Subject: Small ion pump for our bench mass spectrometer

We build bench-top mass spectrometers and need a small sputter ion pump to hold the analyser under vacuum without oil or vibration. We will take 400 a year. The gas is nearly all air and water vapour, with hardly any argon.

We need at least 20 L/s of nitrogen at the inlet at 1 x 10^-6 Torr, a base pressure of 1 x 10^-9 mbar, and 30,000 hours of pumping at 1 x 10^-6 mbar. The inlet points up and is a DN 40 CF flange to ISO 3669: 70 mm across, knife edge 41.9 mm, six M6 bolts on 58.7 mm. The pump stands on a bench or hangs from that flange alone. It may take up 250 x 135 mm in plan and 175 mm from base to inlet face, and weigh 9 kg. Shipping closures and our plug are not counted in the size.

Our controller supplies +7 kV. Its plug has an earthed shell of 33.8 mm, a latching spring for a groove 36 mm across and 3 mm wide, starting 20 mm inside the mouth, and a socket for a 5 mm pin ending about 5 mm inside the mouth. A 20 N sideways tug on the plug must not load the insulator. A cracked insulator must be replaceable without cutting the pump. We also need a separate M4 protective earth.

The complete pump must stand a 180 °C bake, and 250 °C with its magnets off. The magnets must come off without breaking vacuum. Pumps must reach us sealed under vacuum.

We are aiming at EUR 800 each. We know you as a vacuum fabrication shop working in sheet, tube and small turned parts. There is no money for press tools, and your lathe has no face-grooving tool.

# The design

**1. What the brief demands**

- The atmosphere presses on a thin box at 0.1 N/mm².
- Everything inside must bear 250 °C and release no gas. That leaves metal and ceramic, with welded, brazed or copper-gasketed joints.
- Live metal at 7 kV gets at least 4 mm to earth in vacuum.
- Hung from the inlet, the neck carries the whole pump and the body carries the magnets.

**2. A diode element, three cells high**

With hardly any argon, a diode is enough: an anode at +7 kV between two earthed titanium plates. A triode pumps argon better, but needs slotted cathodes at a negative voltage, which cost more and do not suit the +7 kV controller.

The anode is 21 tubes, 20 mm across and 27 mm long, in seven columns of three. Two rows of ten would be 60 mm longer. The pump is 225 mm over its lugs, so that layout would reach 285 mm against the 250 allowed. The cathodes stand 7 mm from the cell ends. The closest live metal to earth is the lowest row, 4.7 mm over the floor.

**3. A flat box between two ferrite blocks**

The field must run along the cells, so the body is a flat box 52 mm wide with a magnet on each side. Common neodymium grades lose strength in a 180 °C bake, and samarium-cobalt would bear it at a much higher price. Ferrite bears it cheaply but needs thickness: two blocks of 152.4 x 71 x 25 mm, with 54.3 mm between their faces. Blocks 10 mm thicker would take the width from 122 to 142 mm, past the limit. The blocks overhang the cells by 6.2 mm at each end and at least 4.5 mm above and below, to hold the field up in the outer cells. I estimate 0.10 T at the corners and 0.14 T in the middle, to be measured.

**4. A closed steel band to return the flux**

A C-shaped yoke sends all the flux through one wall. A closed band splits it round both ends. At a mean 0.12 T, each path carries 0.12 x 152.4 x 71 / 2 = 0.65 mWb. Through 6.35 x 72 mm of steel that is 1.4 T, and stray flux brings it to an estimated 2.0 T, near saturation. One wall would have to carry twice that. An 8 mm band would ease it but add 0.6 kg, and 10 mm would add 1.4 kg and break the 9 kg limit. I keep 6.35 mm until the field is measured.

The band is two identical bent halves, butt welded behind the magnets' middles, where the flux divides and none crosses the seam. Polished channels cover the band's long sides and the magnets, and their lower leaves are the pump's feet.

**5. Walls that do not reach the cathodes**

The side wall spans 85.4 mm. In 2.28 mm 304L it moves between 0.07 mm (edges clamped) and 0.33 mm (edges free to turn), taken as a strip. There is 0.94 mm behind it to the cathode. In 1.21 mm sheet the clamped edge would see about 250 MPa, above the yield of 304L.

The hood is one bent sheet forming the top and both ends. Walls and floor lap 1 mm onto their neighbours' edges, so scatter in the bends opens no gap.

**6. The high-voltage port leaves the neck below the inlet flange**

The guard's mouth stands 81.5 mm beyond the port's face. On the end of the body that alone would pass 250 mm. Instead the port leaves the neck sideways, 29 mm above the hood, and the guard lies over the body with 3 mm to the flange above. This puts the inlet face at 155 mm.

The neck is 40 mm tube with a 38 mm bore. Its nitrogen conductance is 12.1 x 3.8³ / (6.4 + 5.1) = 58 L/s, in centimetres.

**7. An insulator that unbolts**

The insulator is brazed between thin Kovar cups on its own CF16 flange, held by six M4 screws. A welded feedthrough would be cheaper but would have to be cut out. Five flutes give the ceramic over 40 mm of surface path in air.

Inside, the pin's nose enters the eye of a spring leaf and its shoulder presses the leaf with about 3 N. Nothing has to be fastened through the port. The guard seats on the port flange and clamps to the bolted flange, so side loads on the guard pass round the ceramic.

**8. Sealed for shipping by a pinched tube**

A valve would add cost to every pump for a single use. A copper tube in the blank flange is closed by jaws while the pump is under vacuum in the bake oven.

**9. Magnets that lift away**

The body hangs by two lugs on the yoke's rim. Four M4 bolts release yoke, magnets and covers together, with the vacuum untouched.

**Making 400 a year without press tools**

- Hood, covers, yoke halves, brackets, straps and lead: laser cut and bent, with inside radii of at least one thickness.
- Side walls, floor, lugs and cathodes: laser cut flat, then drilled where needed.
- Flanges: turned, then drilled. The outer flank of the knife edge is milled, as the lathe cannot reach it, and this leaves a radius at the recess root.
- Neck, stub and guard: turned from tube. Cells and pinch-off tube: sawn.
- Pin, cups and shields: turned.
- Insulator and standoffs: pressed and fired alumina. The insulator's braze seats are ground.
- Bought: magnets, copper gaskets, screws, nuts and washers. The port screws are silver plated against galling.

**Assembly**

1. Braze cups, insulator and pin, then weld them to their flange. Braze the copper tube into the blank.
2. Weld neck, stub, flanges, hood, side walls and lugs. Inspect and clean.
3. Spot weld cells, straps and lead. Add standoffs, shields, brackets and cathodes, and tack the element to the floor.
4. Raise the element into the hood and weld the floor.
5. Bolt on the feedthrough, watching through the inlet that the nose enters the eye.
6. Bolt on the blank, leak check, bake under vacuum and pinch.
7. Weld and paint the yoke, bond the magnets, push on the covers, screw them and fold their tabs.
8. Lower the body in, bolt the lugs, and fit guard and earth screw.

**Check against the brief**

- Speed, 20 L/s: to be tested. I estimate 74 L/s at the cells and 24 L/s past gaps and neck. It falls to about 20 L/s at 1 x 10^-7 Torr.
- Base pressure 1 x 10^-9 mbar: to be tested.
- Life, 30,000 hours: to be tested; estimate 40,000.
- Plan size: met, 225 mm over the lugs and 122 mm over the covers, against 250 x 135 mm.
- Base to inlet face: met, 155 mm of the 175 mm allowed.
- Mass: met, 8.0 kg against 9 kg.
- Inlet: met. The CF40 sizes mate: 69.9 mm across, knife edge 41.9 mm, six 6.8 mm holes for M6 on 58.7 mm. On all four flanges the leak-check grooves, 0.8 mm deep, are milled in from the rim and stop at the recess wall. Run right across the face, they would nick the knife's tip by 0.15 mm in two places, against a bite of 0.2 mm.
- Supply of +7 kV: to be tested, with at least 4.7 mm to earth in vacuum and 10 mm in air.
- Standing on a bench: met, on the covers' lower leaves, with the body's floor 1.2 mm clear.
- Hanging from the inlet: met. 80 N at 41 mm puts about 5 MPa in the neck at its side hole, before stress concentration, and the lugs see about 5 MPa at their roots. Tripled at the hole's edge, that is 15 MPa, against a yield of about 170 MPa for 304L.
- Plug: met. Bore 34 mm for the 33.8 mm shell, groove 36 x 3 mm starting 20 mm in, pin 4.94 mm across, pin tip 4.7 mm inside the mouth.
- Sideways tug: to be tested with your plug. The guard carries the pull to the flanges, but the shell has 0.2 mm of play in it, which the plug's socket must absorb.
- Replaceable insulator: met, with the guard off, by six screws and a new gasket.
- Protective earth: met, M4 in the inlet flange's rim.
- Bakes at 180 and 250 °C: to be tested. The materials are chosen for them.
- Magnets off under vacuum: met, four bolts.
- Arrives sealed: to be tested, for the tightness of the pinch and of the knife edges.
- Price, EUR 800: not shown. Parts and welding hours have to be costed at 400 a year before release. Ferrite, bent sheet, sawn cells and the diode element serve it.

Weak spots:

- With the plug out, a finger reaches the terminal. Switch off and discharge first. The terminal is fed only through the plug, which shuts the guard while it is in.
- Argon speed is only about 0.3 L/s.
- The yoke has little magnetic margin. If the measured field is short, the band must go to 8 mm.
- Worn cathodes mean cutting the floor off.

design.py (build123d, millimetres) builds the pieces and their assembly, and ends with product, the parts list, where each made piece names the folder of its shop programs. Its other words: bodies: what moves as one, the first standing still; joins: how the copies of a body hold; order: each copy with the way it comes from, and how far; yearly: how many are made in a year; spec: the ratings, loads, sizes and flows of such a product; fills: oil, gas, sand, potting or vacuum in a vessel, not drawn.

FILE: design.py
"""Diode sputter ion pump, CF40 inlet, sealed under vacuum for shipping.

Rated 22 L/s at +7 kV. At its rating point, the peak near 1e-6 Torr, the cells work out at 74 L/s, and at 24 past gaps and neck.
The separate controller limits the current; the terminal is live only through its plug, which shuts the guard and latches in it.
"""
from collections import namedtuple
from math import radians, tan

from build123d import *


# Knife-edge flanges and copper gaskets, ISO 3669
Flange = namedtuple("Flange", "d t circle hole recess knife gasket_bore root")  # root: radius at the foot of the recess wall
CF40 = Flange(69.9, 12.7, 58.7, 6.8, 48.3, 41.9, 37, 0.8)
CF16 = Flange(34, 7.5, 27, 4.4, 21.4, 18.3, 16, 0.4)
BOLTS, RIM_CHAMFER = 6, 0.4
KNIFE_DEPTH, KNIFE_ANGLE, RECESS_DEPTH = 0.65, 20, 1.2
LEAK_W, LEAK_DEPTH = 1.6, 0.8  # leak-check grooves
GASKET_T, GASKET_PLAY, BITE = 2, 0.15, 0.2
KNIFE_SLOPE = tan(radians(KNIFE_ANGLE))
FLANGE_GAP = GASKET_T - 2 * (KNIFE_DEPTH + BITE)
SOCKET_PLAY, BRAZE_PLAY = 0.1, 0.06  # on the diameter
EARTH_THREAD, EARTH_ANGLE, EARTH_TAP, EARTH_DRILL = 4, 120, 7.5, 10.5  # protective earth, in the inlet flange's rim

# Yoke, magnets and covers; unlike poles face across the body and give 0.14 T in the middle cells, 0.10 T at the corners
YOKE_L, YOKE_W, YOKE_H, YOKE_T, YOKE_R = 222, 117, 72, 6.35, 8
YOKE_CHAMFER = 0.6
WELD_VEE = 4
MAGNET_L, MAGNET_H, MAGNET_T = 152.4, 71, 25  # supplied cut and ground from the stock 6 x 4 x 1 inch block
COVER_L, COVER_DEPTH, COVER_T, COVER_R = 151, 34, 1.21, 1.25
TAB_DROP, TAB_W, TAB_PLAY = 7, 24, 0.8  # tabs over the magnet's ends
COVER_SCREW_X, COVER_HOLE = 30, 3.4
BASE_Z = COVER_T  # the yoke stands on the covers' lower leaves, which run on under the magnets; the body hangs clear of the bench
TAB_SPAN = MAGNET_L + 2 * (TAB_PLAY + COVER_T)
RIM_Z = BASE_Z + YOKE_H
FIELD_Z = BASE_Z + YOKE_H / 2
RIM_X, RIM_Y = (YOKE_L - YOKE_T) / 2, (YOKE_W - YOKE_T) / 2
COVER_H = RIM_Z + COVER_T  # bent to +0.5/0, so that it passes over the yoke; the screws seat its upper leaf
COVER_Y = YOKE_W / 2 + COVER_R + COVER_T
MAGNET_Y = YOKE_W / 2 - YOKE_T - MAGNET_T / 2
RIM_THREAD, RIM_DRILL = 9, 12  # depths

# Vacuum body; the beads that fill its corner seams and ring the stub are left out
BODY_L, BODY_W, BODY_H, WALL, BODY_R = 200, 52, 90, 2.28, 2.5
LAP = 1  # walls and floor lie on their neighbours' edges, so the bends' scatter opens no gap
ROOM_L, ROOM_W, ROOM_H = BODY_L - 2 * WALL, BODY_W - 2 * WALL, BODY_H - 2 * WALL
LUG_L, LUG_W, LUG_R, LUG_BOLT_Y = 12.5, 47, 2, 19
LUG_HOLE = 4.5  # drilled after welding, through the yoke's jig
NECK_X, NECK_D, NECK_BORE, INLET_RISE = -41, 40, 38, 64
STUB_D, STUB_BORE, STUB_SPIGOT, PORT_RISE = 19, 16, 18, 29
PORT_REACH = 44.5  # neck axis to the port's face
CF40_SOCKET, CF16_SOCKET = 8, 3.5  # depths
BODY_TOP = BASE_Z + BODY_H
INLET_Z, PORT_Z = BODY_TOP + INLET_RISE, BODY_TOP + PORT_RISE
NECK_L = INLET_RISE - CF40.t + CF40_SOCKET
STUB_END = PORT_REACH - CF16.t + CF16_SOCKET
BLANK_TOP = INLET_Z + FLANGE_GAP + CF40.t
PORT_X = NECK_X + PORT_REACH

# Pinch-off tube; sections are (height over the blank, width, thickness)
# The shop's jaws sever no tail, so the pump is baked out through the short tube in a vacuum oven and pinched there
TUBE_D, TUBE_WALL, TUBE_ROUND = 14, 1, 4
FLARE = [(TUBE_ROUND, TUBE_D, TUBE_D), (11, 16, 11.5), (18.5, 19.5, 6)]
PINCH_SHUT, PINCH_TIP = (23.4, 21, 2.2), (25.5, 21.6, 0.6)

# Guard: seats and stops on the port flange's collar; the tips of three screws clamp in the feedthrough flange's groove
GUARD_D, GUARD_BORE, GUARD_L, GUARD_X = 38.5, 34, 92, -7
GUARD_SCREWS, GUARD_THREAD, GUARD_SCREW_L = 3, 2.5, 5
GUARD_SEAT, COLLAR_L, COLLAR_CHAMFER = 36, 5, 0.2
GUARD_CLEAR, GUARD_CLEAR_L = 34.5, 24  # clears the bolted flange and its screw heads
GROOVE_W, GROOVE_DEPTH = 3, 0.5
LATCH_D, LATCH_W, LATCH_AT = 36, 3, 20  # groove for the plug's latching earth spring, from the mouth
COLLAR_D = GUARD_SEAT - 0.08
GUARD_SEAT_L = PORT_X - CF16.t + COLLAR_L - GUARD_X
GUARD_SCREW_AT = PORT_X + FLANGE_GAP + CF16.t / 2 - GUARD_X

# Feedthrough: cups and pin of Kovar are brazed to the insulator, then the outer cup is welded to a lip on the flange.
# The cups' thin free walls yield to the unlike growth of ceramic and steel.
CUP_WALL, CUP_BORE, CUP_L = 0.5, 16, 13  # outer cup
CAP_SEAT, CAP_DEPTH, CAP_END, CAP_HOLE = 13, 8, 4, 5  # inner cup
LIP_D, LIP_L, LIP_SOCKET = 18.2, 3, 1
CERAMIC_D, CERAMIC_BORE, CERAMIC_L, BAND_L = 19, 9, 40, 4
FLUTES, FLUTE_PITCH, FLUTE_R = 5, 6, 2  # creepage grooves
PIN_D, NOSE_D, NOSE_L, PIN_R = 6, 2.5, 7, 1
TERMINAL_D, TERMINAL_L = CAP_HOLE - BRAZE_PLAY, 14  # takes the plug's 5 mm spring socket
CUP_D, CAP_D = CUP_BORE + 2 * CUP_WALL, CAP_SEAT + 2 * CUP_WALL
FEED_BACK_X = PORT_X + FLANGE_GAP + CF16.t
CUP_X = FEED_BACK_X + LIP_L - LIP_SOCKET
CERAMIC_X = CUP_X + CUP_L - BAND_L
CAP_X = CERAMIC_X + CERAMIC_L - BAND_L + CAP_DEPTH
PIN_SHOULDER = CAP_X - NECK_X

# Pumping element: Penning cells at +7 kV between earthed cathodes, 4 mm or more from all earthed metal
CELL_D, CELL_WALL, CELL_L, COLUMNS, ROWS = 20, 0.5, 27, 7, 3
STRAP_W, STRAP_LEG, STRAP_T, STRAP_R = 20, 56, 0.91, 1.6
STANDOFF_D, STANDOFF_L, SPIGOT_D, SPIGOT_L, SPIGOT_HOLE = 9, 18, 4.8, 2.5, 5
SHIELD_D, SHIELD_L, SHIELD_T = 16, 13, 0.8
BRACKET_T, BRACKET_R, BRACKET_LEG = 1.21, 1.25, 15
CATHODE_T, CATHODE_GAP = 2.28, 7
SCREW_INSET, SCREW_Z, SCREW_HOLE, SCREW_SINK = 9.5, 24, 3.6, 6.72
SCREW_SLOT = 5.6  # the brackets are pushed snug on the standoffs before the screws are tightened
LEAD_W, LEAD_T, LEAD_R, LEAD_FOOT, EYE_L, EYE_W = 8, 0.61, 2.5, 16, 7, 4
LEAD_FREE = 6  # degrees past upright: it presses on the pin with 3 N
ANODE_Z = FIELD_Z + 1  # the lowest cells stand 4.7 over the floor
ANODE_L, ANODE_H = COLUMNS * CELL_D, ROWS * CELL_D
STRAP_X = ANODE_L / 2 + STRAP_T
BRACKET_X = STRAP_X + STANDOFF_L + SHIELD_T + BRACKET_T
BRACKET_W = CELL_L + 2 * CATHODE_GAP
BRACKET_H = 2 * (ANODE_Z - BASE_Z - WALL)
CATHODE_H = ANODE_H + 2  # 3.7 clear of the closing seam's root
LEAD_Z = ANODE_Z + ANODE_H / 2 + STRAP_T
EYE_Z = PORT_Z - LEAD_Z
LEAD_H = EYE_Z + (EYE_L + LEAD_W - EYE_W) / 2

# The four flanges: standard, bore, tube socket, its depth, bolt hole, weld lip
INLET_FLANGE = CF40, NECK_BORE, NECK_D + SOCKET_PLAY, CF40_SOCKET, CF40.hole
BLANK_FLANGE = CF40, TUBE_D - 2 * TUBE_WALL, TUBE_D + SOCKET_PLAY, CF40_SOCKET, CF40.hole
PORT_FLANGE = CF16, STUB_BORE, STUB_D + SOCKET_PLAY, CF16_SOCKET, 4  # tapped M4
FEEDTHROUGH_FLANGE = CF16, CUP_BORE, CUP_D + SOCKET_PLAY, LIP_SOCKET, CF16.hole, LIP_L

WASHER_T, SPRING_T = 1.6, 0.5  # wave washers are drawn flat
TAP_DRILL = {2.5: 2.05, 3: 2.5, 4: 3.3}
RIM_HOLES = [(RIM_X, s * LUG_BOLT_Y, 4) for s in (1, -1)] + [(COVER_SCREW_X, s * RIM_Y, 3) for s in (1, -1)]
EARTH_SEAT = Rot(0, 0, EARTH_ANGLE) * Location((CF40.d / 2, 0, -CF40.t / 2), (0, 90, 0))
UP = (Align.CENTER, Align.CENTER, Align.MIN)
DOWN = (Align.CENTER, Align.CENTER, Align.MAX)


def channel(width, depth, t, r):
    """Section of a bent U: the outside of its web on x = 0, its legs toward -x."""
    with BuildSketch() as section:
        with Locations((-depth, 0)):
            RectangleRounded(2 * depth, width, r + t)
            RectangleRounded(2 * (depth - t), width - 2 * t, r, mode=Mode.SUBTRACT)
        Rectangle(depth, width, align=(Align.MAX, Align.CENTER), mode=Mode.INTERSECT)
    return section.sketch


def corner(height, depth, t, r):
    """Section of a bent L: its outside corner on the origin, its legs toward -y and -x."""
    with BuildSketch() as section:
        with Locations((0, -height)):
            add(channel(2 * height, depth, t, r))
        Rectangle(depth, height, align=Align.MAX, mode=Mode.INTERSECT)
    return section.sketch


def knife_edge(cf):
    """(r, z) at the foot of the recess wall, the knife's tip and its inner foot."""
    wall, tip = cf.recess / 2, cf.knife / 2
    return [(wall, -KNIFE_DEPTH - (wall - tip) * KNIFE_SLOPE), (tip, -KNIFE_DEPTH),
            (tip - (RECESS_DEPTH - KNIFE_DEPTH) * KNIFE_SLOPE, -RECESS_DEPTH)]


def flange(cf, bore, socket, socket_depth, hole, lip=0):
    """A knife-edge flange, its face on z = 0 and a tube socket in its back."""
    with BuildPart() as p:
        Cylinder(cf.d / 2, cf.t, align=DOWN)
        chamfer(p.edges().filter_by(GeomType.CIRCLE), RIM_CHAMFER)
        if lip:
            Cylinder(LIP_D / 2, cf.t + lip, align=DOWN)
        with BuildSketch(Plane.XZ) as recess:
            Polygon((0, 0), (cf.recess / 2, 0), *knife_edge(cf), (0, -RECESS_DEPTH), align=None)
            fillet(recess.vertices().sort_by(Axis.Y)[0], cf.root)
        revolve(axis=Axis.Z, mode=Mode.SUBTRACT)
        Hole(bore / 2)
        with Locations((0, 0, -cf.t - lip)):
            Cylinder(socket / 2, socket_depth, align=UP, mode=Mode.SUBTRACT)
        with PolarLocations(cf.circle / 2, BOLTS, 180 / BOLTS):
            Hole(hole / 2)
        with GridLocations(cf.d, 0, 2, 1):  # from the rim into the open recess, short of the knife
            Box(cf.d - cf.recess + LEAK_W, LEAK_W, LEAK_DEPTH, align=DOWN, mode=Mode.SUBTRACT)
    return p.part


def make_inlet_flange():
    with BuildPart() as p:
        add(flange(*INLET_FLANGE))
        with Locations(EARTH_SEAT):
            CounterBoreHole(TAP_DRILL[EARTH_THREAD] / 2, EARTH_THREAD / 2, EARTH_TAP, EARTH_DRILL)
    return p.part


def make_blank_flange():
    return flange(*BLANK_FLANGE)


def make_port_flange():
    with BuildPart() as p:
        with Locations((0, 0, -CF16.t)):
            Cylinder(COLLAR_D / 2, COLLAR_L, align=UP)
        chamfer(p.edges().filter_by(GeomType.CIRCLE), COLLAR_CHAMFER)
        Hole(CF16.d / 2 - 2 * RIM_CHAMFER)
        add(flange(*PORT_FLANGE))
    return p.part


def make_feedthrough_flange():
    with BuildPart() as p:
        add(flange(*FEEDTHROUGH_FLANGE))
        with BuildSketch(Plane.XZ), Locations((CF16.d / 2, -CF16.t / 2)):
            Rectangle(2 * GROOVE_DEPTH, GROOVE_W)
        revolve(axis=Axis.Z, mode=Mode.SUBTRACT)
    return p.part


def make_hood():
    with BuildPart() as p:
        with BuildSketch(Plane.XZ):
            add(channel(BODY_L, BODY_H - WALL, WALL, BODY_R), rotation=90)
        extrude(amount=ROOM_W / 2, both=True)
        with Locations((NECK_X, 0)):
            Hole(NECK_BORE / 2)
    return p.part


def make_side_wall():
    with BuildPart() as p:
        with BuildSketch() as s:
            Rectangle(ROOM_L + 2 * LAP, ROOM_H + LAP, align=(Align.CENTER, Align.MIN))
            fillet(s.vertices().group_by(Axis.Y)[-1], BODY_R + LAP)
        extrude(amount=WALL)
    return p.part


def make_floor():
    with BuildPart() as p:
        Box(ROOM_L + 2 * LAP, ROOM_W + 2 * LAP, WALL, align=UP)
    return p.part


def make_lug():
    with BuildPart() as p:
        with BuildSketch() as s:
            Rectangle(LUG_L, LUG_W, align=(Align.MIN, Align.CENTER))
            fillet(s.vertices().group_by(Axis.X)[-1], LUG_R)
            with Locations((RIM_X - BODY_L / 2, 0)), GridLocations(0, 2 * LUG_BOLT_Y, 1, 2):
                Circle(LUG_HOLE / 2, mode=Mode.SUBTRACT)
        extrude(amount=WALL)
    return p.part


def make_neck():
    """Stands on the hood, which sets its height and squareness; a plug lines up the bores for tacking."""
    with BuildPart() as p:
        Cylinder(NECK_D / 2, NECK_L, align=UP)
        Hole(NECK_BORE / 2)
        with BuildSketch(Plane.YZ), Locations((0, PORT_RISE)):
            Circle((STUB_SPIGOT + SOCKET_PLAY) / 2)
        extrude(amount=NECK_D, mode=Mode.SUBTRACT)
    return p.part


def make_stub():
    """Measured from the neck's axis; its shoulder stops on the neck, and its spigot is coped flush with the bore."""
    with BuildPart() as p:
        Cylinder(STUB_SPIGOT / 2, NECK_D / 2, align=UP)
        with Locations((0, 0, NECK_D / 2)):
            Cylinder(STUB_D / 2, STUB_END - NECK_D / 2, align=UP)
        Hole(STUB_BORE / 2)
        Cylinder(NECK_BORE / 2, NECK_D, rotation=(90, 0, 0), mode=Mode.SUBTRACT)
    return p.part


def make_pinch_off_tube():
    """As pinched: the jaws flatten the tube and cold-weld its tip."""
    with BuildPart() as p:
        for inset, tip, mode in ((0, PINCH_TIP, Mode.ADD), (2 * TUBE_WALL, PINCH_SHUT, Mode.SUBTRACT)):
            with BuildSketch(Plane.XY.offset(-CF40_SOCKET)):
                Circle((TUBE_D - inset) / 2)
            extrude(amount=CF40_SOCKET + TUBE_ROUND, mode=mode)
            for sections in (FLARE, [FLARE[-1], tip]):
                for z, width, thick in sections:
                    with BuildSketch(Plane.XY.offset(z)):
                        SlotOverall(width - inset, thick - inset)
                loft(mode=mode)
    return p.part


def make_guard():
    with BuildPart() as p:
        Cylinder(GUARD_D / 2, GUARD_L, align=UP)
        Hole(GUARD_BORE / 2)
        Cylinder(GUARD_CLEAR / 2, GUARD_CLEAR_L, align=UP, mode=Mode.SUBTRACT)
        Cylinder(GUARD_SEAT / 2, GUARD_SEAT_L, align=UP, mode=Mode.SUBTRACT)
        with Locations((0, 0, GUARD_L - LATCH_AT)):
            Cylinder(LATCH_D / 2, LATCH_W, align=DOWN, mode=Mode.SUBTRACT)
        rims = p.edges().filter_by(GeomType.CIRCLE).group_by(Axis.Z)
        chamfer(rims[0] + rims[-1], RIM_CHAMFER)
        with Locations((0, 0, GUARD_SCREW_AT)), PolarLocations(GUARD_D / 2, GUARD_SCREWS, 90):
            Cylinder(GUARD_THREAD / 2, 6, rotation=(0, 90, 0), mode=Mode.SUBTRACT)  # tapped
    return p.part


def make_outer_cup():
    with BuildPart() as p:
        Cylinder(CUP_D / 2, CUP_L, align=UP)
        Hole(CUP_BORE / 2)
    return p.part


def make_inner_cup():
    with BuildPart() as p:
        Cylinder(CAP_D / 2, CAP_END + CAP_DEPTH, align=UP)
        with Locations((0, 0, CAP_END + CAP_DEPTH)):
            CounterBoreHole(CAP_HOLE / 2, CAP_SEAT / 2, CAP_DEPTH)
    return p.part


def make_insulator(stock=0):
    """The cups stop on its shoulders. stock: left on the two braze bands for grinding."""
    with BuildPart() as p:
        Cylinder((CUP_BORE - BRAZE_PLAY) / 2 + stock, BAND_L, align=UP)
        with Locations((0, 0, BAND_L)):
            Cylinder(CERAMIC_D / 2, CERAMIC_L - 2 * BAND_L, align=UP)
        with Locations((0, 0, CERAMIC_L)):
            Cylinder((CAP_SEAT - BRAZE_PLAY) / 2 + stock, BAND_L, align=DOWN)
        with BuildSketch(Plane.XZ), Locations((CERAMIC_D / 2, CERAMIC_L / 2)), GridLocations(0, FLUTE_PITCH, 1, FLUTES):
            Circle(FLUTE_R)
        revolve(axis=Axis.Z, mode=Mode.SUBTRACT)
        fillet(p.edges().filter_by(GeomType.CIRCLE).group_by(SortBy.RADIUS)[-1], 0.8)
        Hole(CERAMIC_BORE / 2)
    return p.part


def make_centre_pin():
    """Measured from the shoulder that the lead presses on, which lies on the neck's axis."""
    with BuildPart() as p:
        Cylinder(NOSE_D / 2, NOSE_L, align=DOWN)
        Cylinder(PIN_D / 2, PIN_SHOULDER, align=UP)
        with Locations((0, 0, PIN_SHOULDER)):
            Cylinder(TERMINAL_D / 2, TERMINAL_L, align=UP)
        ends = p.edges().sort_by(Axis.Z)
        fillet([ends[0], ends[-1]], PIN_R)
    return p.part


def make_anode_cell():
    with BuildPart() as p:
        Cylinder(CELL_D / 2, CELL_L)
        Hole(CELL_D / 2 - CELL_WALL)
    return p.part


def make_anode_strap():
    """One on each upper corner of the welded cells, so it fits whatever their tubes add up to."""
    with BuildPart() as p:
        with BuildSketch(Plane.XZ), Locations((STRAP_X, ANODE_H / 2 + STRAP_T)):
            add(corner(STRAP_LEG, STRAP_LEG, STRAP_T, STRAP_R))
        extrude(amount=STRAP_W / 2, both=True)
        with Locations(Plane.YZ.offset(STRAP_X)), GridLocations(0, CELL_D, 1, ROWS - 1):
            Hole(SPIGOT_HOLE / 2)
    return p.part


def make_anode_lead():
    """A contact leaf: the pin's nose passes its eye with play, so the brazed pin is pushed only along its axis."""
    with BuildPart() as p:
        with BuildSketch(Plane.XZ):
            add(corner(LEAD_H, LEAD_FOOT, LEAD_T, LEAD_R), rotation=180)
        extrude(amount=LEAD_W / 2, both=True)
        fillet(p.edges().filter_by(Axis.X).group_by(Axis.Z)[-1], LEAD_R)
        with BuildSketch(Plane.YZ), Locations((0, EYE_Z)):
            SlotOverall(EYE_L, EYE_W, rotation=90)
        extrude(amount=LEAD_T, mode=Mode.SUBTRACT)
    return p.part


def make_standoff():
    with BuildPart() as p:
        Cylinder(STANDOFF_D / 2, STANDOFF_L)
        Cylinder(SPIGOT_D / 2, STANDOFF_L + 2 * SPIGOT_L)
        ends = p.edges().filter_by(GeomType.CIRCLE).sort_by(Axis.Z)
        chamfer([ends[0], ends[-1]], RIM_CHAMFER)
    return p.part


def make_standoff_shield():
    with BuildPart() as p:
        Cylinder(SHIELD_D / 2, SHIELD_L, align=UP)
        with Locations((0, 0, SHIELD_L)):
            CounterBoreHole(SPIGOT_HOLE / 2, SHIELD_D / 2 - SHIELD_T, SHIELD_L - SHIELD_T)
    return p.part


def make_bracket():
    with BuildPart() as p:
        with BuildSketch():
            add(channel(BRACKET_W, BRACKET_LEG, BRACKET_T, BRACKET_R))
        extrude(amount=BRACKET_H / 2, both=True)
        with Locations(Plane.YZ), GridLocations(0, CELL_D, 1, ROWS - 1):
            Hole(SPIGOT_HOLE / 2)
        with BuildSketch(Plane.XZ), Locations((-SCREW_INSET, 0)), GridLocations(0, 2 * SCREW_Z, 1, 2):
            SlotOverall(SCREW_SLOT, SCREW_HOLE)
        extrude(amount=BRACKET_W / 2, both=True, mode=Mode.SUBTRACT)
    return p.part


def make_cathode():
    with BuildPart() as p:
        with BuildSketch():
            RectangleRounded(2 * BRACKET_X, CATHODE_H, 2)
        extrude(amount=CATHODE_T)
        with Locations((0, 0, CATHODE_T)), GridLocations(2 * (BRACKET_X - SCREW_INSET), 2 * SCREW_Z, 2, 2):
            CounterSinkHole(SCREW_HOLE / 2, SCREW_SINK / 2, counter_sink_angle=90)
    return p.part


def make_yoke_half():
    # The halves are butt welded behind the magnets' middles, where no flux crosses. A mandrel holds
    # the seats flat and at their distance, and the weld's root is dressed flush: seam
    with BuildPart() as p:
        with BuildSketch(), Locations((YOKE_L / 2, 0)):
            add(channel(YOKE_W, YOKE_L / 2, YOKE_T, YOKE_R))
        extrude(amount=YOKE_H)
        chamfer(p.edges().group_by(Axis.Z)[-1].sort_by(Axis.X)[2:], YOKE_CHAMFER)
        with GridLocations(0, YOKE_W, 1, 2):
            Box(WELD_VEE * 2 ** 0.5, WELD_VEE * 2 ** 0.5, YOKE_H, rotation=(0, 0, 45), align=UP, mode=Mode.SUBTRACT)
        for x, y, thread in RIM_HOLES:
            with Locations((x, y, YOKE_H)):
                CounterBoreHole(TAP_DRILL[thread] / 2, thread / 2, RIM_THREAD, RIM_DRILL)
    return p.part


def cover_channel():
    with BuildPart() as p:
        with BuildSketch(Plane.YZ), Locations((0, -COVER_H / 2)):
            add(channel(COVER_H, COVER_DEPTH, COVER_T, COVER_R))
        extrude(amount=COVER_L / 2, both=True)
        with Locations((0, RIM_Y - COVER_Y)), GridLocations(2 * COVER_SCREW_X, 0, 2, 1):
            Hole(COVER_HOLE / 2, COVER_T)
    return p.part


def make_cover():
    """Pushed over yoke and magnet from the side; its tabs pass the rim flat, and are then folded down past the magnet's ends."""
    with BuildPart() as p:
        add(cover_channel())
        with BuildSketch(Plane.XZ.offset(COVER_DEPTH)):
            add(channel(TAB_SPAN, TAB_DROP, COVER_T, COVER_R), rotation=90)
        extrude(amount=-TAB_W)
    return p.part


def make_magnet():
    with BuildPart() as p:
        Box(MAGNET_L, MAGNET_T, MAGNET_H)
        chamfer(p.edges(), 0.8)
    return p.part


def make_gasket(cf):
    """As tightened, with the bite of both knife edges."""
    tip, face = cf.knife / 2, GASKET_T / 2
    with BuildPart() as p:
        Cylinder((cf.recess - GASKET_PLAY) / 2, GASKET_T)
        Hole(cf.gasket_bore / 2)
        with BuildSketch(Plane.XZ):
            Polygon((tip - BITE * KNIFE_SLOPE, face), (tip, face - BITE), (tip + BITE / KNIFE_SLOPE, face), align=None)
            mirror(about=Plane.XZ)
        revolve(axis=Axis.Z, mode=Mode.SUBTRACT)
    return p.part


def hexagon(flats, height):
    with BuildPart() as p:
        Cylinder(0.58 * flats, height, align=UP)
        chamfer(p.edges().filter_by(GeomType.CIRCLE), 0.07 * flats)
        with BuildSketch():
            RegularPolygon(flats / 2, 6, major_radius=False)
        extrude(amount=height, mode=Mode.INTERSECT)
    return p.part


def shank(d, length):
    with BuildPart() as p:
        Cylinder(d / 2, length, align=DOWN)
        chamfer(p.edges().sort_by(Axis.Z)[0], d / 10)
    return p.part


def make_hex_bolt(d, length, flats, head):
    with BuildPart() as p:
        add([hexagon(flats, head), shank(d, length)])
    return p.part


def make_nut(d, flats, height):
    with BuildPart() as p:
        add(hexagon(flats, height))
        Hole(d / 2)
    return p.part


def make_washer(bore, d, t):
    with BuildPart() as p:
        Cylinder(d / 2, t, align=UP)
        Hole(bore / 2)
    return p.part


def make_cap_screw(d, length, head_d, key):
    with BuildPart() as p:
        Cylinder(head_d / 2, d, align=UP)
        chamfer(p.edges().sort_by(Axis.Z)[-1], d / 10)
        add(shank(d, length))
        with BuildSketch(Plane.XY.offset(d)):
            RegularPolygon(key / 2, 6, major_radius=False)
        extrude(amount=-0.55 * d, mode=Mode.SUBTRACT)
    return p.part


def make_pan_screw(d, length, head_d, head):
    with BuildPart() as p:
        Cylinder(head_d / 2, head, align=UP)
        fillet(p.edges().sort_by(Axis.Z)[-1], 0.55 * head)
        add(shank(d, length))
        with BuildSketch(Plane.XY.offset(head)):
            Rectangle(d, d / 4)
            Rectangle(d / 4, d)
        extrude(amount=-0.6 * head, mode=Mode.SUBTRACT)
    return p.part


def make_countersunk_screw(d, length, key):
    with BuildPart() as p:
        Cone(d / 2, SCREW_SINK / 2, (SCREW_SINK - d) / 2, align=DOWN)
        add(shank(d, length))
        with BuildSketch():
            RegularPolygon(key / 2, 6, major_radius=False)
        extrude(amount=-0.44 * d, mode=Mode.SUBTRACT)
    return p.part


def on_port(x):
    """A place on the feedthrough's axis, z pointing away from the neck."""
    return Location(Plane((x, 0, PORT_Z), x_dir=(0, 1, 0), z_dir=(1, 0, 0)))


if __name__ == "__main__":
    both = [Rot(0, 0, 0), Rot(0, 0, 180)]
    flip, to_x, to_y = Rot(180, 0, 0), Rot(0, 90, 0), Rot(-90, 0, 0)
    inlet_bolts = [Pos(NECK_X, 0) * at for at in PolarLocations(CF40.circle / 2, BOLTS, 180 / BOLTS)]
    clocked = Rot(0, 0, 180 / BOLTS)  # the guard's screws bear between the port's bolt holes
    port_bolts = PolarLocations(CF16.circle / 2, BOLTS)
    guard_screws = PolarLocations(CF16.d / 2 - GROOVE_DEPTH + GUARD_SCREW_L, GUARD_SCREWS, 90)
    cells = [Pos(0, 0, ANODE_Z) * to_y * at for at in GridLocations(CELL_D, CELL_D, COLUMNS, ROWS)]
    supports = [end * Pos(0, 0, ANODE_Z + z) for end in both for z in (CELL_D / 2, -CELL_D / 2)]
    cathodes = [side * Pos(0, BRACKET_W / 2, ANODE_Z) * to_y for side in both]
    cathode_holes = [plate * at for plate in cathodes for at in GridLocations(2 * (BRACKET_X - SCREW_INSET), 2 * SCREW_Z, 2, 2)]
    nut_seats = [at * Pos(0, 0, -BRACKET_T) * flip for at in cathode_holes]
    earth = Pos(NECK_X, 0, INLET_Z) * EARTH_SEAT
    cell, standoff, shield = make_anode_cell(), make_standoff(), make_standoff_shield()
    washer, spring_washer = make_washer(6.4, 12, WASHER_T), make_washer(3.2, 7, SPRING_T)
    flange_bolt, flange_nut, lug_bolt = make_hex_bolt(6, 35, 10, 4), make_nut(6, 10, 5.2), make_hex_bolt(4, 10, 7, 2.8)
    cathode_screw, cathode_nut, port_screw = make_countersunk_screw(3, 8, 2), make_nut(3, 5.5, 2.4), make_cap_screw(4, 14, 7, 3)
    cover_screw, guard_screw = make_pan_screw(3, 8, 5.6, 2.4), make_pan_screw(GUARD_THREAD, GUARD_SCREW_L, 5, 2.1)
    assembly = Compound(children=[
        *[end * Pos(0, 0, BASE_Z) * make_yoke_half() for end in both],  # Yoke half
        *[side * Pos(0, MAGNET_Y, FIELD_Z) * make_magnet() for side in both],  # Magnet
        *[side * Pos(0, COVER_Y, COVER_H) * make_cover() for side in both],  # Cover
        *[side * Pos(x, RIM_Y, COVER_H) * cover_screw for side in both for x in (COVER_SCREW_X, -COVER_SCREW_X)],  # Cover screw
        Pos(0, 0, BODY_TOP) * make_hood(),  # Hood-1
        Pos(0, 0, BASE_Z) * make_floor(),  # Floor-1
        *[side * Location((0, BODY_W / 2, BASE_Z + WALL), (90, 0, 0)) * make_side_wall() for side in both],  # Side wall
        *[end * Pos(BODY_L / 2, 0, RIM_Z) * make_lug() for end in both],  # Lug
        *[end * Pos(RIM_X, y, RIM_Z + WALL) * lug_bolt for end in both for y in (LUG_BOLT_Y, -LUG_BOLT_Y)],  # Lug bolt
        Pos(NECK_X, 0, BODY_TOP) * make_neck(),  # Neck-1
        Pos(NECK_X, 0, INLET_Z) * make_inlet_flange(),  # Inlet flange-1
        earth * make_washer(4.3, 9, SPRING_T),  # Earth washer-1
        earth * Pos(0, 0, SPRING_T) * make_pan_screw(EARTH_THREAD, 6, 8, 3.1),  # Earth screw-1
        Pos(NECK_X, 0, INLET_Z + FLANGE_GAP / 2) * make_gasket(CF40),  # Inlet gasket-1
        Pos(NECK_X, 0, INLET_Z + FLANGE_GAP) * flip * make_blank_flange(),  # Blank flange-1
        Pos(NECK_X, 0, BLANK_TOP) * make_pinch_off_tube(),  # Pinch-off tube-1
        *[at * Pos(0, 0, BLANK_TOP) * washer for at in inlet_bolts],  # Flange washer
        *[at * Pos(0, 0, BLANK_TOP + WASHER_T) * flange_bolt for at in inlet_bolts],  # Flange bolt
        *[at * Location((0, 0, INLET_Z - CF40.t), (180, 0, 30)) * flange_nut for at in inlet_bolts],  # Flange nut
        on_port(NECK_X) * make_stub(),  # Stub-1
        on_port(PORT_X) * clocked * make_port_flange(),  # Port flange-1
        on_port(PORT_X + FLANGE_GAP / 2) * make_gasket(CF16),  # Port gasket-1
        on_port(PORT_X + FLANGE_GAP) * clocked * flip * make_feedthrough_flange(),  # Feedthrough flange-1
        *[on_port(FEED_BACK_X) * at * port_screw for at in port_bolts],  # Port screw
        on_port(CUP_X) * make_outer_cup(),  # Outer cup-1
        on_port(CERAMIC_X) * make_insulator(),  # Insulator-1
        on_port(CAP_X + CAP_END) * flip * make_inner_cup(),  # Inner cup-1
        on_port(NECK_X) * make_centre_pin(),  # Centre pin-1
        on_port(GUARD_X) * make_guard(),  # Guard-1
        *[on_port(GUARD_X + GUARD_SCREW_AT) * at * to_x * guard_screw for at in guard_screws],  # Guard screw
        *[at * cell for at in cells],  # Anode cell
        *[end * Pos(0, 0, ANODE_Z) * make_anode_strap() for end in both],  # Anode strap
        Pos(NECK_X - LEAD_T, 0, LEAD_Z) * make_anode_lead(),  # Anode lead-1
        *[at * Pos(STRAP_X + STANDOFF_L / 2, 0) * to_x * standoff for at in supports],  # Standoff
        *[at * Pos(BRACKET_X - BRACKET_T, 0) * to_x * flip * shield for at in supports],  # Standoff shield
        *[end * Pos(BRACKET_X, 0, ANODE_Z) * make_bracket() for end in both],  # Bracket
        *[at * make_cathode() for at in cathodes],  # Cathode
        *[at * Pos(0, 0, CATHODE_T) * cathode_screw for at in cathode_holes],  # Cathode screw
        *[at * spring_washer for at in nut_seats],  # Wave washer
        *[at * Pos(0, 0, SPRING_T) * cathode_nut for at in nut_seats],  # Cathode nut
    ])


def made(material, finish, *names, **more):
    return {name: {"folder": name.lower().replace(" ", "_").replace("-", "_"), "material": material, "finish": finish, **more} for name in names}


def put(name, numbers, way, travel):
    return {"put": [f"{name}-{n}" for n in numbers], "from": way, "travel": travel}


RIGHT, LEFT, BACK, FRONT, ABOVE, BELOW = [1, 0, 0], [-1, 0, 0], [0, 1, 0], [0, -1, 0], [0, 0, 1], [0, 0, -1]
SIX, CELLS = range(1, BOLTS + 1), range(1, COLUMNS * ROWS + 1)
FASTENERS = {"Flange bolt": "ISO4017 M6x35", "Flange washer": "ISO7089 M6", "Flange nut": "ISO4032 M6", "Lug bolt": "ISO4017 M4x10",
             "Earth screw": "ISO7045 M4x6", "Cover screw": "ISO7045 M3x8",
             "Guard screw": "ISO7045 M2.5x5", "Cathode screw": "ISO10642 M3x8", "Cathode nut": "ISO4032 M3"}

product = {
    "name": "Sputter ion pump, diode, 22 L/s, CF40",
    "yearly": 400,
    "pieces": {
        **made("stainless steel 304L", "stainless steel", "Hood", "Side wall", "Floor", "Lug", "Neck", "Stub", "Inlet flange",
               "Blank flange", "Port flange", "Feedthrough flange", "Anode cell", "Anode strap", "Standoff shield", "Bracket"),
        **made("stainless spring steel 301", "stainless steel", "Anode lead", flexible=True),
        **made("stainless steel 304", "polished stainless steel", "Cover", set=True),
        **made("copper OFHC", "copper", "Pinch-off tube", set=True),
        **made("mild steel S235", "black paint", "Yoke half"),
        **made("stainless steel 304", "stainless steel", "Guard"),
        **made("titanium grade 2", "titanium", "Cathode"),
        **made("ceramic Al2O3", "white ceramic", "Insulator", "Standoff"),
        **made("nickel alloy Kovar", "nickel", "Outer cup", "Inner cup", "Centre pin"),
        "Magnet": {"bought": "ferrite block magnet Y30H-2, 152.4 x 71 x 25, Br 0.405 T through its thickness, HcJ 320 kA/m",
                   "material": "ferrite magnet", "finish": "dark grey ceramic", "grams": 1325},
        "Inlet gasket": {"bought": "CF40 copper gasket 48.15 x 37 x 2", "material": "copper OFHC", "finish": "copper", "grams": 13},
        "Port gasket": {"bought": "CF16 copper gasket 21.25 x 16 x 2", "material": "copper OFHC", "finish": "copper", "grams": 3},
        "Wave washer": {"bought": "DIN137 M3", "material": "stainless spring steel 301", "finish": "stainless steel"},
        "Earth washer": {"bought": "DIN137 M4", "material": "stainless spring steel 301", "finish": "stainless steel"},
        # Against galling in the bake, the port's screws are silver plated and the inlet's bolts get anti-seize paste
        "Port screw": {"bought": "ISO4762 M4x14", "material": "stainless steel 304", "finish": "silver"},
        **{name: {"bought": size, "material": "stainless steel 304", "finish": "stainless steel"} for name, size in FASTENERS.items()},
    },
    "bodies": {"pump": []},
    "joins": [
        ["Yoke half-1", "Yoke half-2", "weld"],
        # Each magnet pulls itself onto a 0.3 bed of silicone adhesive for 260 C; drawn touching
        *[[f"Magnet-{m}", f"Yoke half-{y}", "glue"] for m in (1, 2) for y in (1, 2)],
        # TIG, vacuum tight: tubes from inside; walls, floor and the feedthrough's lip from outside, purged and fully penetrated
        ["Neck-1", "Hood-1", "weld"], ["Inlet flange-1", "Neck-1", "weld"], ["Stub-1", "Neck-1", "weld"],
        ["Port flange-1", "Stub-1", "weld"], ["Floor-1", "Hood-1", "weld"], ["Outer cup-1", "Feedthrough flange-1", "weld"],
        *[[f"Side wall-{n}", other, "weld"] for n in (1, 2) for other in ("Hood-1", "Floor-1")],
        # TIG, stitches and tacks
        *[[f"Lug-{n}", "Hood-1", "weld"] for n in (1, 2)],
        *[[f"Bracket-{n}", "Floor-1", "weld"] for n in (1, 2)],
        *[[f"Cathode nut-{n}", f"Cathode screw-{n}", "weld"] for n in range(1, 9)],
        # Spot welds: the lead's foot, each cell to its neighbours, the top and end cells to the straps
        ["Anode lead-1", "Anode strap-2", "weld"],
        *[[f"Anode cell-{n}", f"Anode cell-{n + 1}", "weld"] for n in CELLS if n % ROWS],
        *[[f"Anode cell-{n}", f"Anode cell-{n + ROWS}", "weld"] for n in CELLS[:-ROWS]],
        *[[f"Anode cell-{n}", "Anode strap-1", "weld"] for n in (13, 16, 19, 20, 21)],
        *[[f"Anode cell-{n}", "Anode strap-2", "weld"] for n in (1, 2, 3, 4, 7)],
        # Vacuum furnace, silver-copper-palladium filler; a fixture centres the pin
        ["Insulator-1", "Outer cup-1", "braze"], ["Inner cup-1", "Insulator-1", "braze"], ["Centre pin-1", "Inner cup-1", "braze"],
        ["Pinch-off tube-1", "Blank flange-1", "braze"],
    ],
    "order": [
        {"group": "brazed seal", "steps": [
            {"put": ["Outer cup-1"]}, put("Insulator", [1], RIGHT, 10), put("Inner cup", [1], RIGHT, 10), put("Centre pin", [1], LEFT, 90)]},
        {"group": "feedthrough", "steps": [{"put": ["@brazed seal"]}, put("Feedthrough flange", [1], LEFT, 70)]},
        # The tube stays open until the bolted body has been pumped out and baked; that pinch has no step of its own
        {"group": "blank", "steps": [{"put": ["Blank flange-1"]}, put("Pinch-off tube", [1], ABOVE, 15)]},
        {"group": "live strap", "steps": [{"put": ["Anode strap-2"]}, put("Anode lead", [1], ABOVE, 10)]},
        {"group": "element", "steps": [
            *[put("Anode cell", [n], FRONT, 35) for n in CELLS],
            put("Anode strap", [1], ABOVE, 60), {"put": ["@live strap"], "from": ABOVE, "travel": 60},
            put("Standoff", [1, 2], RIGHT, 10), put("Standoff shield", [1, 2], RIGHT, 20), put("Bracket", [1], RIGHT, 20),
            put("Standoff", [3, 4], LEFT, 10), put("Standoff shield", [3, 4], LEFT, 20), put("Bracket", [2], LEFT, 20),
            put("Cathode", [1], BACK, 10), put("Cathode screw", [1, 2, 3, 4], BACK, 10),
            put("Wave washer", [1, 2, 3, 4], FRONT, 6), put("Cathode nut", [1, 2, 3, 4], FRONT, 5),
            put("Cathode", [2], FRONT, 10), put("Cathode screw", [5, 6, 7, 8], FRONT, 10),
            put("Wave washer", [5, 6, 7, 8], BACK, 6), put("Cathode nut", [5, 6, 7, 8], BACK, 5),
            put("Floor", [1], BELOW, 10)]},
        {"group": "port", "steps": [{"put": ["Stub-1"]}, put("Port flange", [1], RIGHT, 10)]},
        {"group": "body", "steps": [
            {"put": ["Neck-1"]}, {"put": ["@port"], "from": RIGHT, "travel": 15}, put("Inlet flange", [1], ABOVE, 15),
            put("Hood", [1], BELOW, 10), put("Side wall", [1], BACK, 10), put("Side wall", [2], FRONT, 10),
            put("Lug", [1], RIGHT, 10), put("Lug", [2], LEFT, 10),
            {"put": ["@element"], "from": BELOW, "travel": 130},  # into the inspected and cleaned box; only the floor's seam follows
            put("Port gasket", [1], RIGHT, 110), {"put": ["@feedthrough"], "from": RIGHT, "travel": 160}, put("Port screw", SIX, RIGHT, 120),
            put("Inlet gasket", [1], ABOVE, 10), {"put": ["@blank"], "from": ABOVE, "travel": 10},
            put("Flange washer", SIX, ABOVE, 30), put("Flange bolt", SIX, ABOVE, 60),
            *[{"put": [f"Flange nut-{n}" for n in nuts], "path": [[0, 0, -8.5], [0, y, 0]]} for nuts, y in ((SIX[:3], 40), (SIX[3:], -40))]]},
        {"put": ["Yoke half-1"]}, put("Yoke half", [2], LEFT, 10),
        # On a jig: each magnet pulls to the yoke with about 150 N
        *[{"put": [f"Magnet-{n}"], "path": [[0, y, 0], [0, 0, 80]]} for n, y in ((1, -5), (2, 5))],
        put("Cover", [1], BACK, 40), put("Cover", [2], FRONT, 40), put("Cover screw", [1, 2, 3, 4], ABOVE, 15),
        {"put": ["@body"], "from": ABOVE, "travel": 85}, put("Lug bolt", [1, 2, 3, 4], ABOVE, 30),
        put("Guard", [1], RIGHT, 120),
        put("Guard screw", [1], ABOVE, 6), put("Guard screw", [2], [0, -0.866, -0.5], 6), put("Guard screw", [3], [0, 0.866, -0.5], 6),
        *[put(name, [1], list(Plane(EARTH_SEAT).z_dir), 10) for name in ("Earth washer", "Earth screw")],
    ],
    "fills": [{"in": "Floor-1", "of": "vacuum", "litres": 0.75}],
    "spec": {
        # Length over the yoke (225 over the lugs); watts at the starting pressure; bake with the magnets on
        "size": [222, 121, None], "grams": 8000, "volts": 7000, "watts": 10, "mbar": 7e-10, "bake_c": 200,
        "vacuum": ["Hood-1", "Side wall-1", "Side wall-2", "Floor-1", "Neck-1", "Stub-1", "Inlet flange-1", "Blank flange-1",
                   "Port flange-1", "Feedthrough flange-1", "Outer cup-1", "Insulator-1", "Inner cup-1", "Centre pin-1",
                   "Pinch-off tube-1", "Inlet gasket-1", "Port gasket-1"],
        "loads": [{"in": "Side wall-1", "bar": 1}],
        "flows": [{"of": "vacuum", "in": [NECK_X, 0, INLET_Z - 3], "out": [0, 0, ANODE_Z]}],  # no outlet: the cells capture the gas
        "mates": [["Inlet flange-1", "CF40 flange", [NECK_X, 0, INLET_Z], ABOVE],
                  ["Blank flange-1", "CF40 flange", [NECK_X, 0, INLET_Z + FLANGE_GAP], BELOW],
                  ["Port flange-1", "CF16 flange", [PORT_X, 0, PORT_Z], RIGHT],
                  ["Feedthrough flange-1", "CF16 flange", [PORT_X + FLANGE_GAP, 0, PORT_Z], LEFT],
                  ["Guard-1", "maker's 10 kV plug, latching shell 33.8, socket 5", [GUARD_X + GUARD_L, 0, PORT_Z], RIGHT]],
    },
}
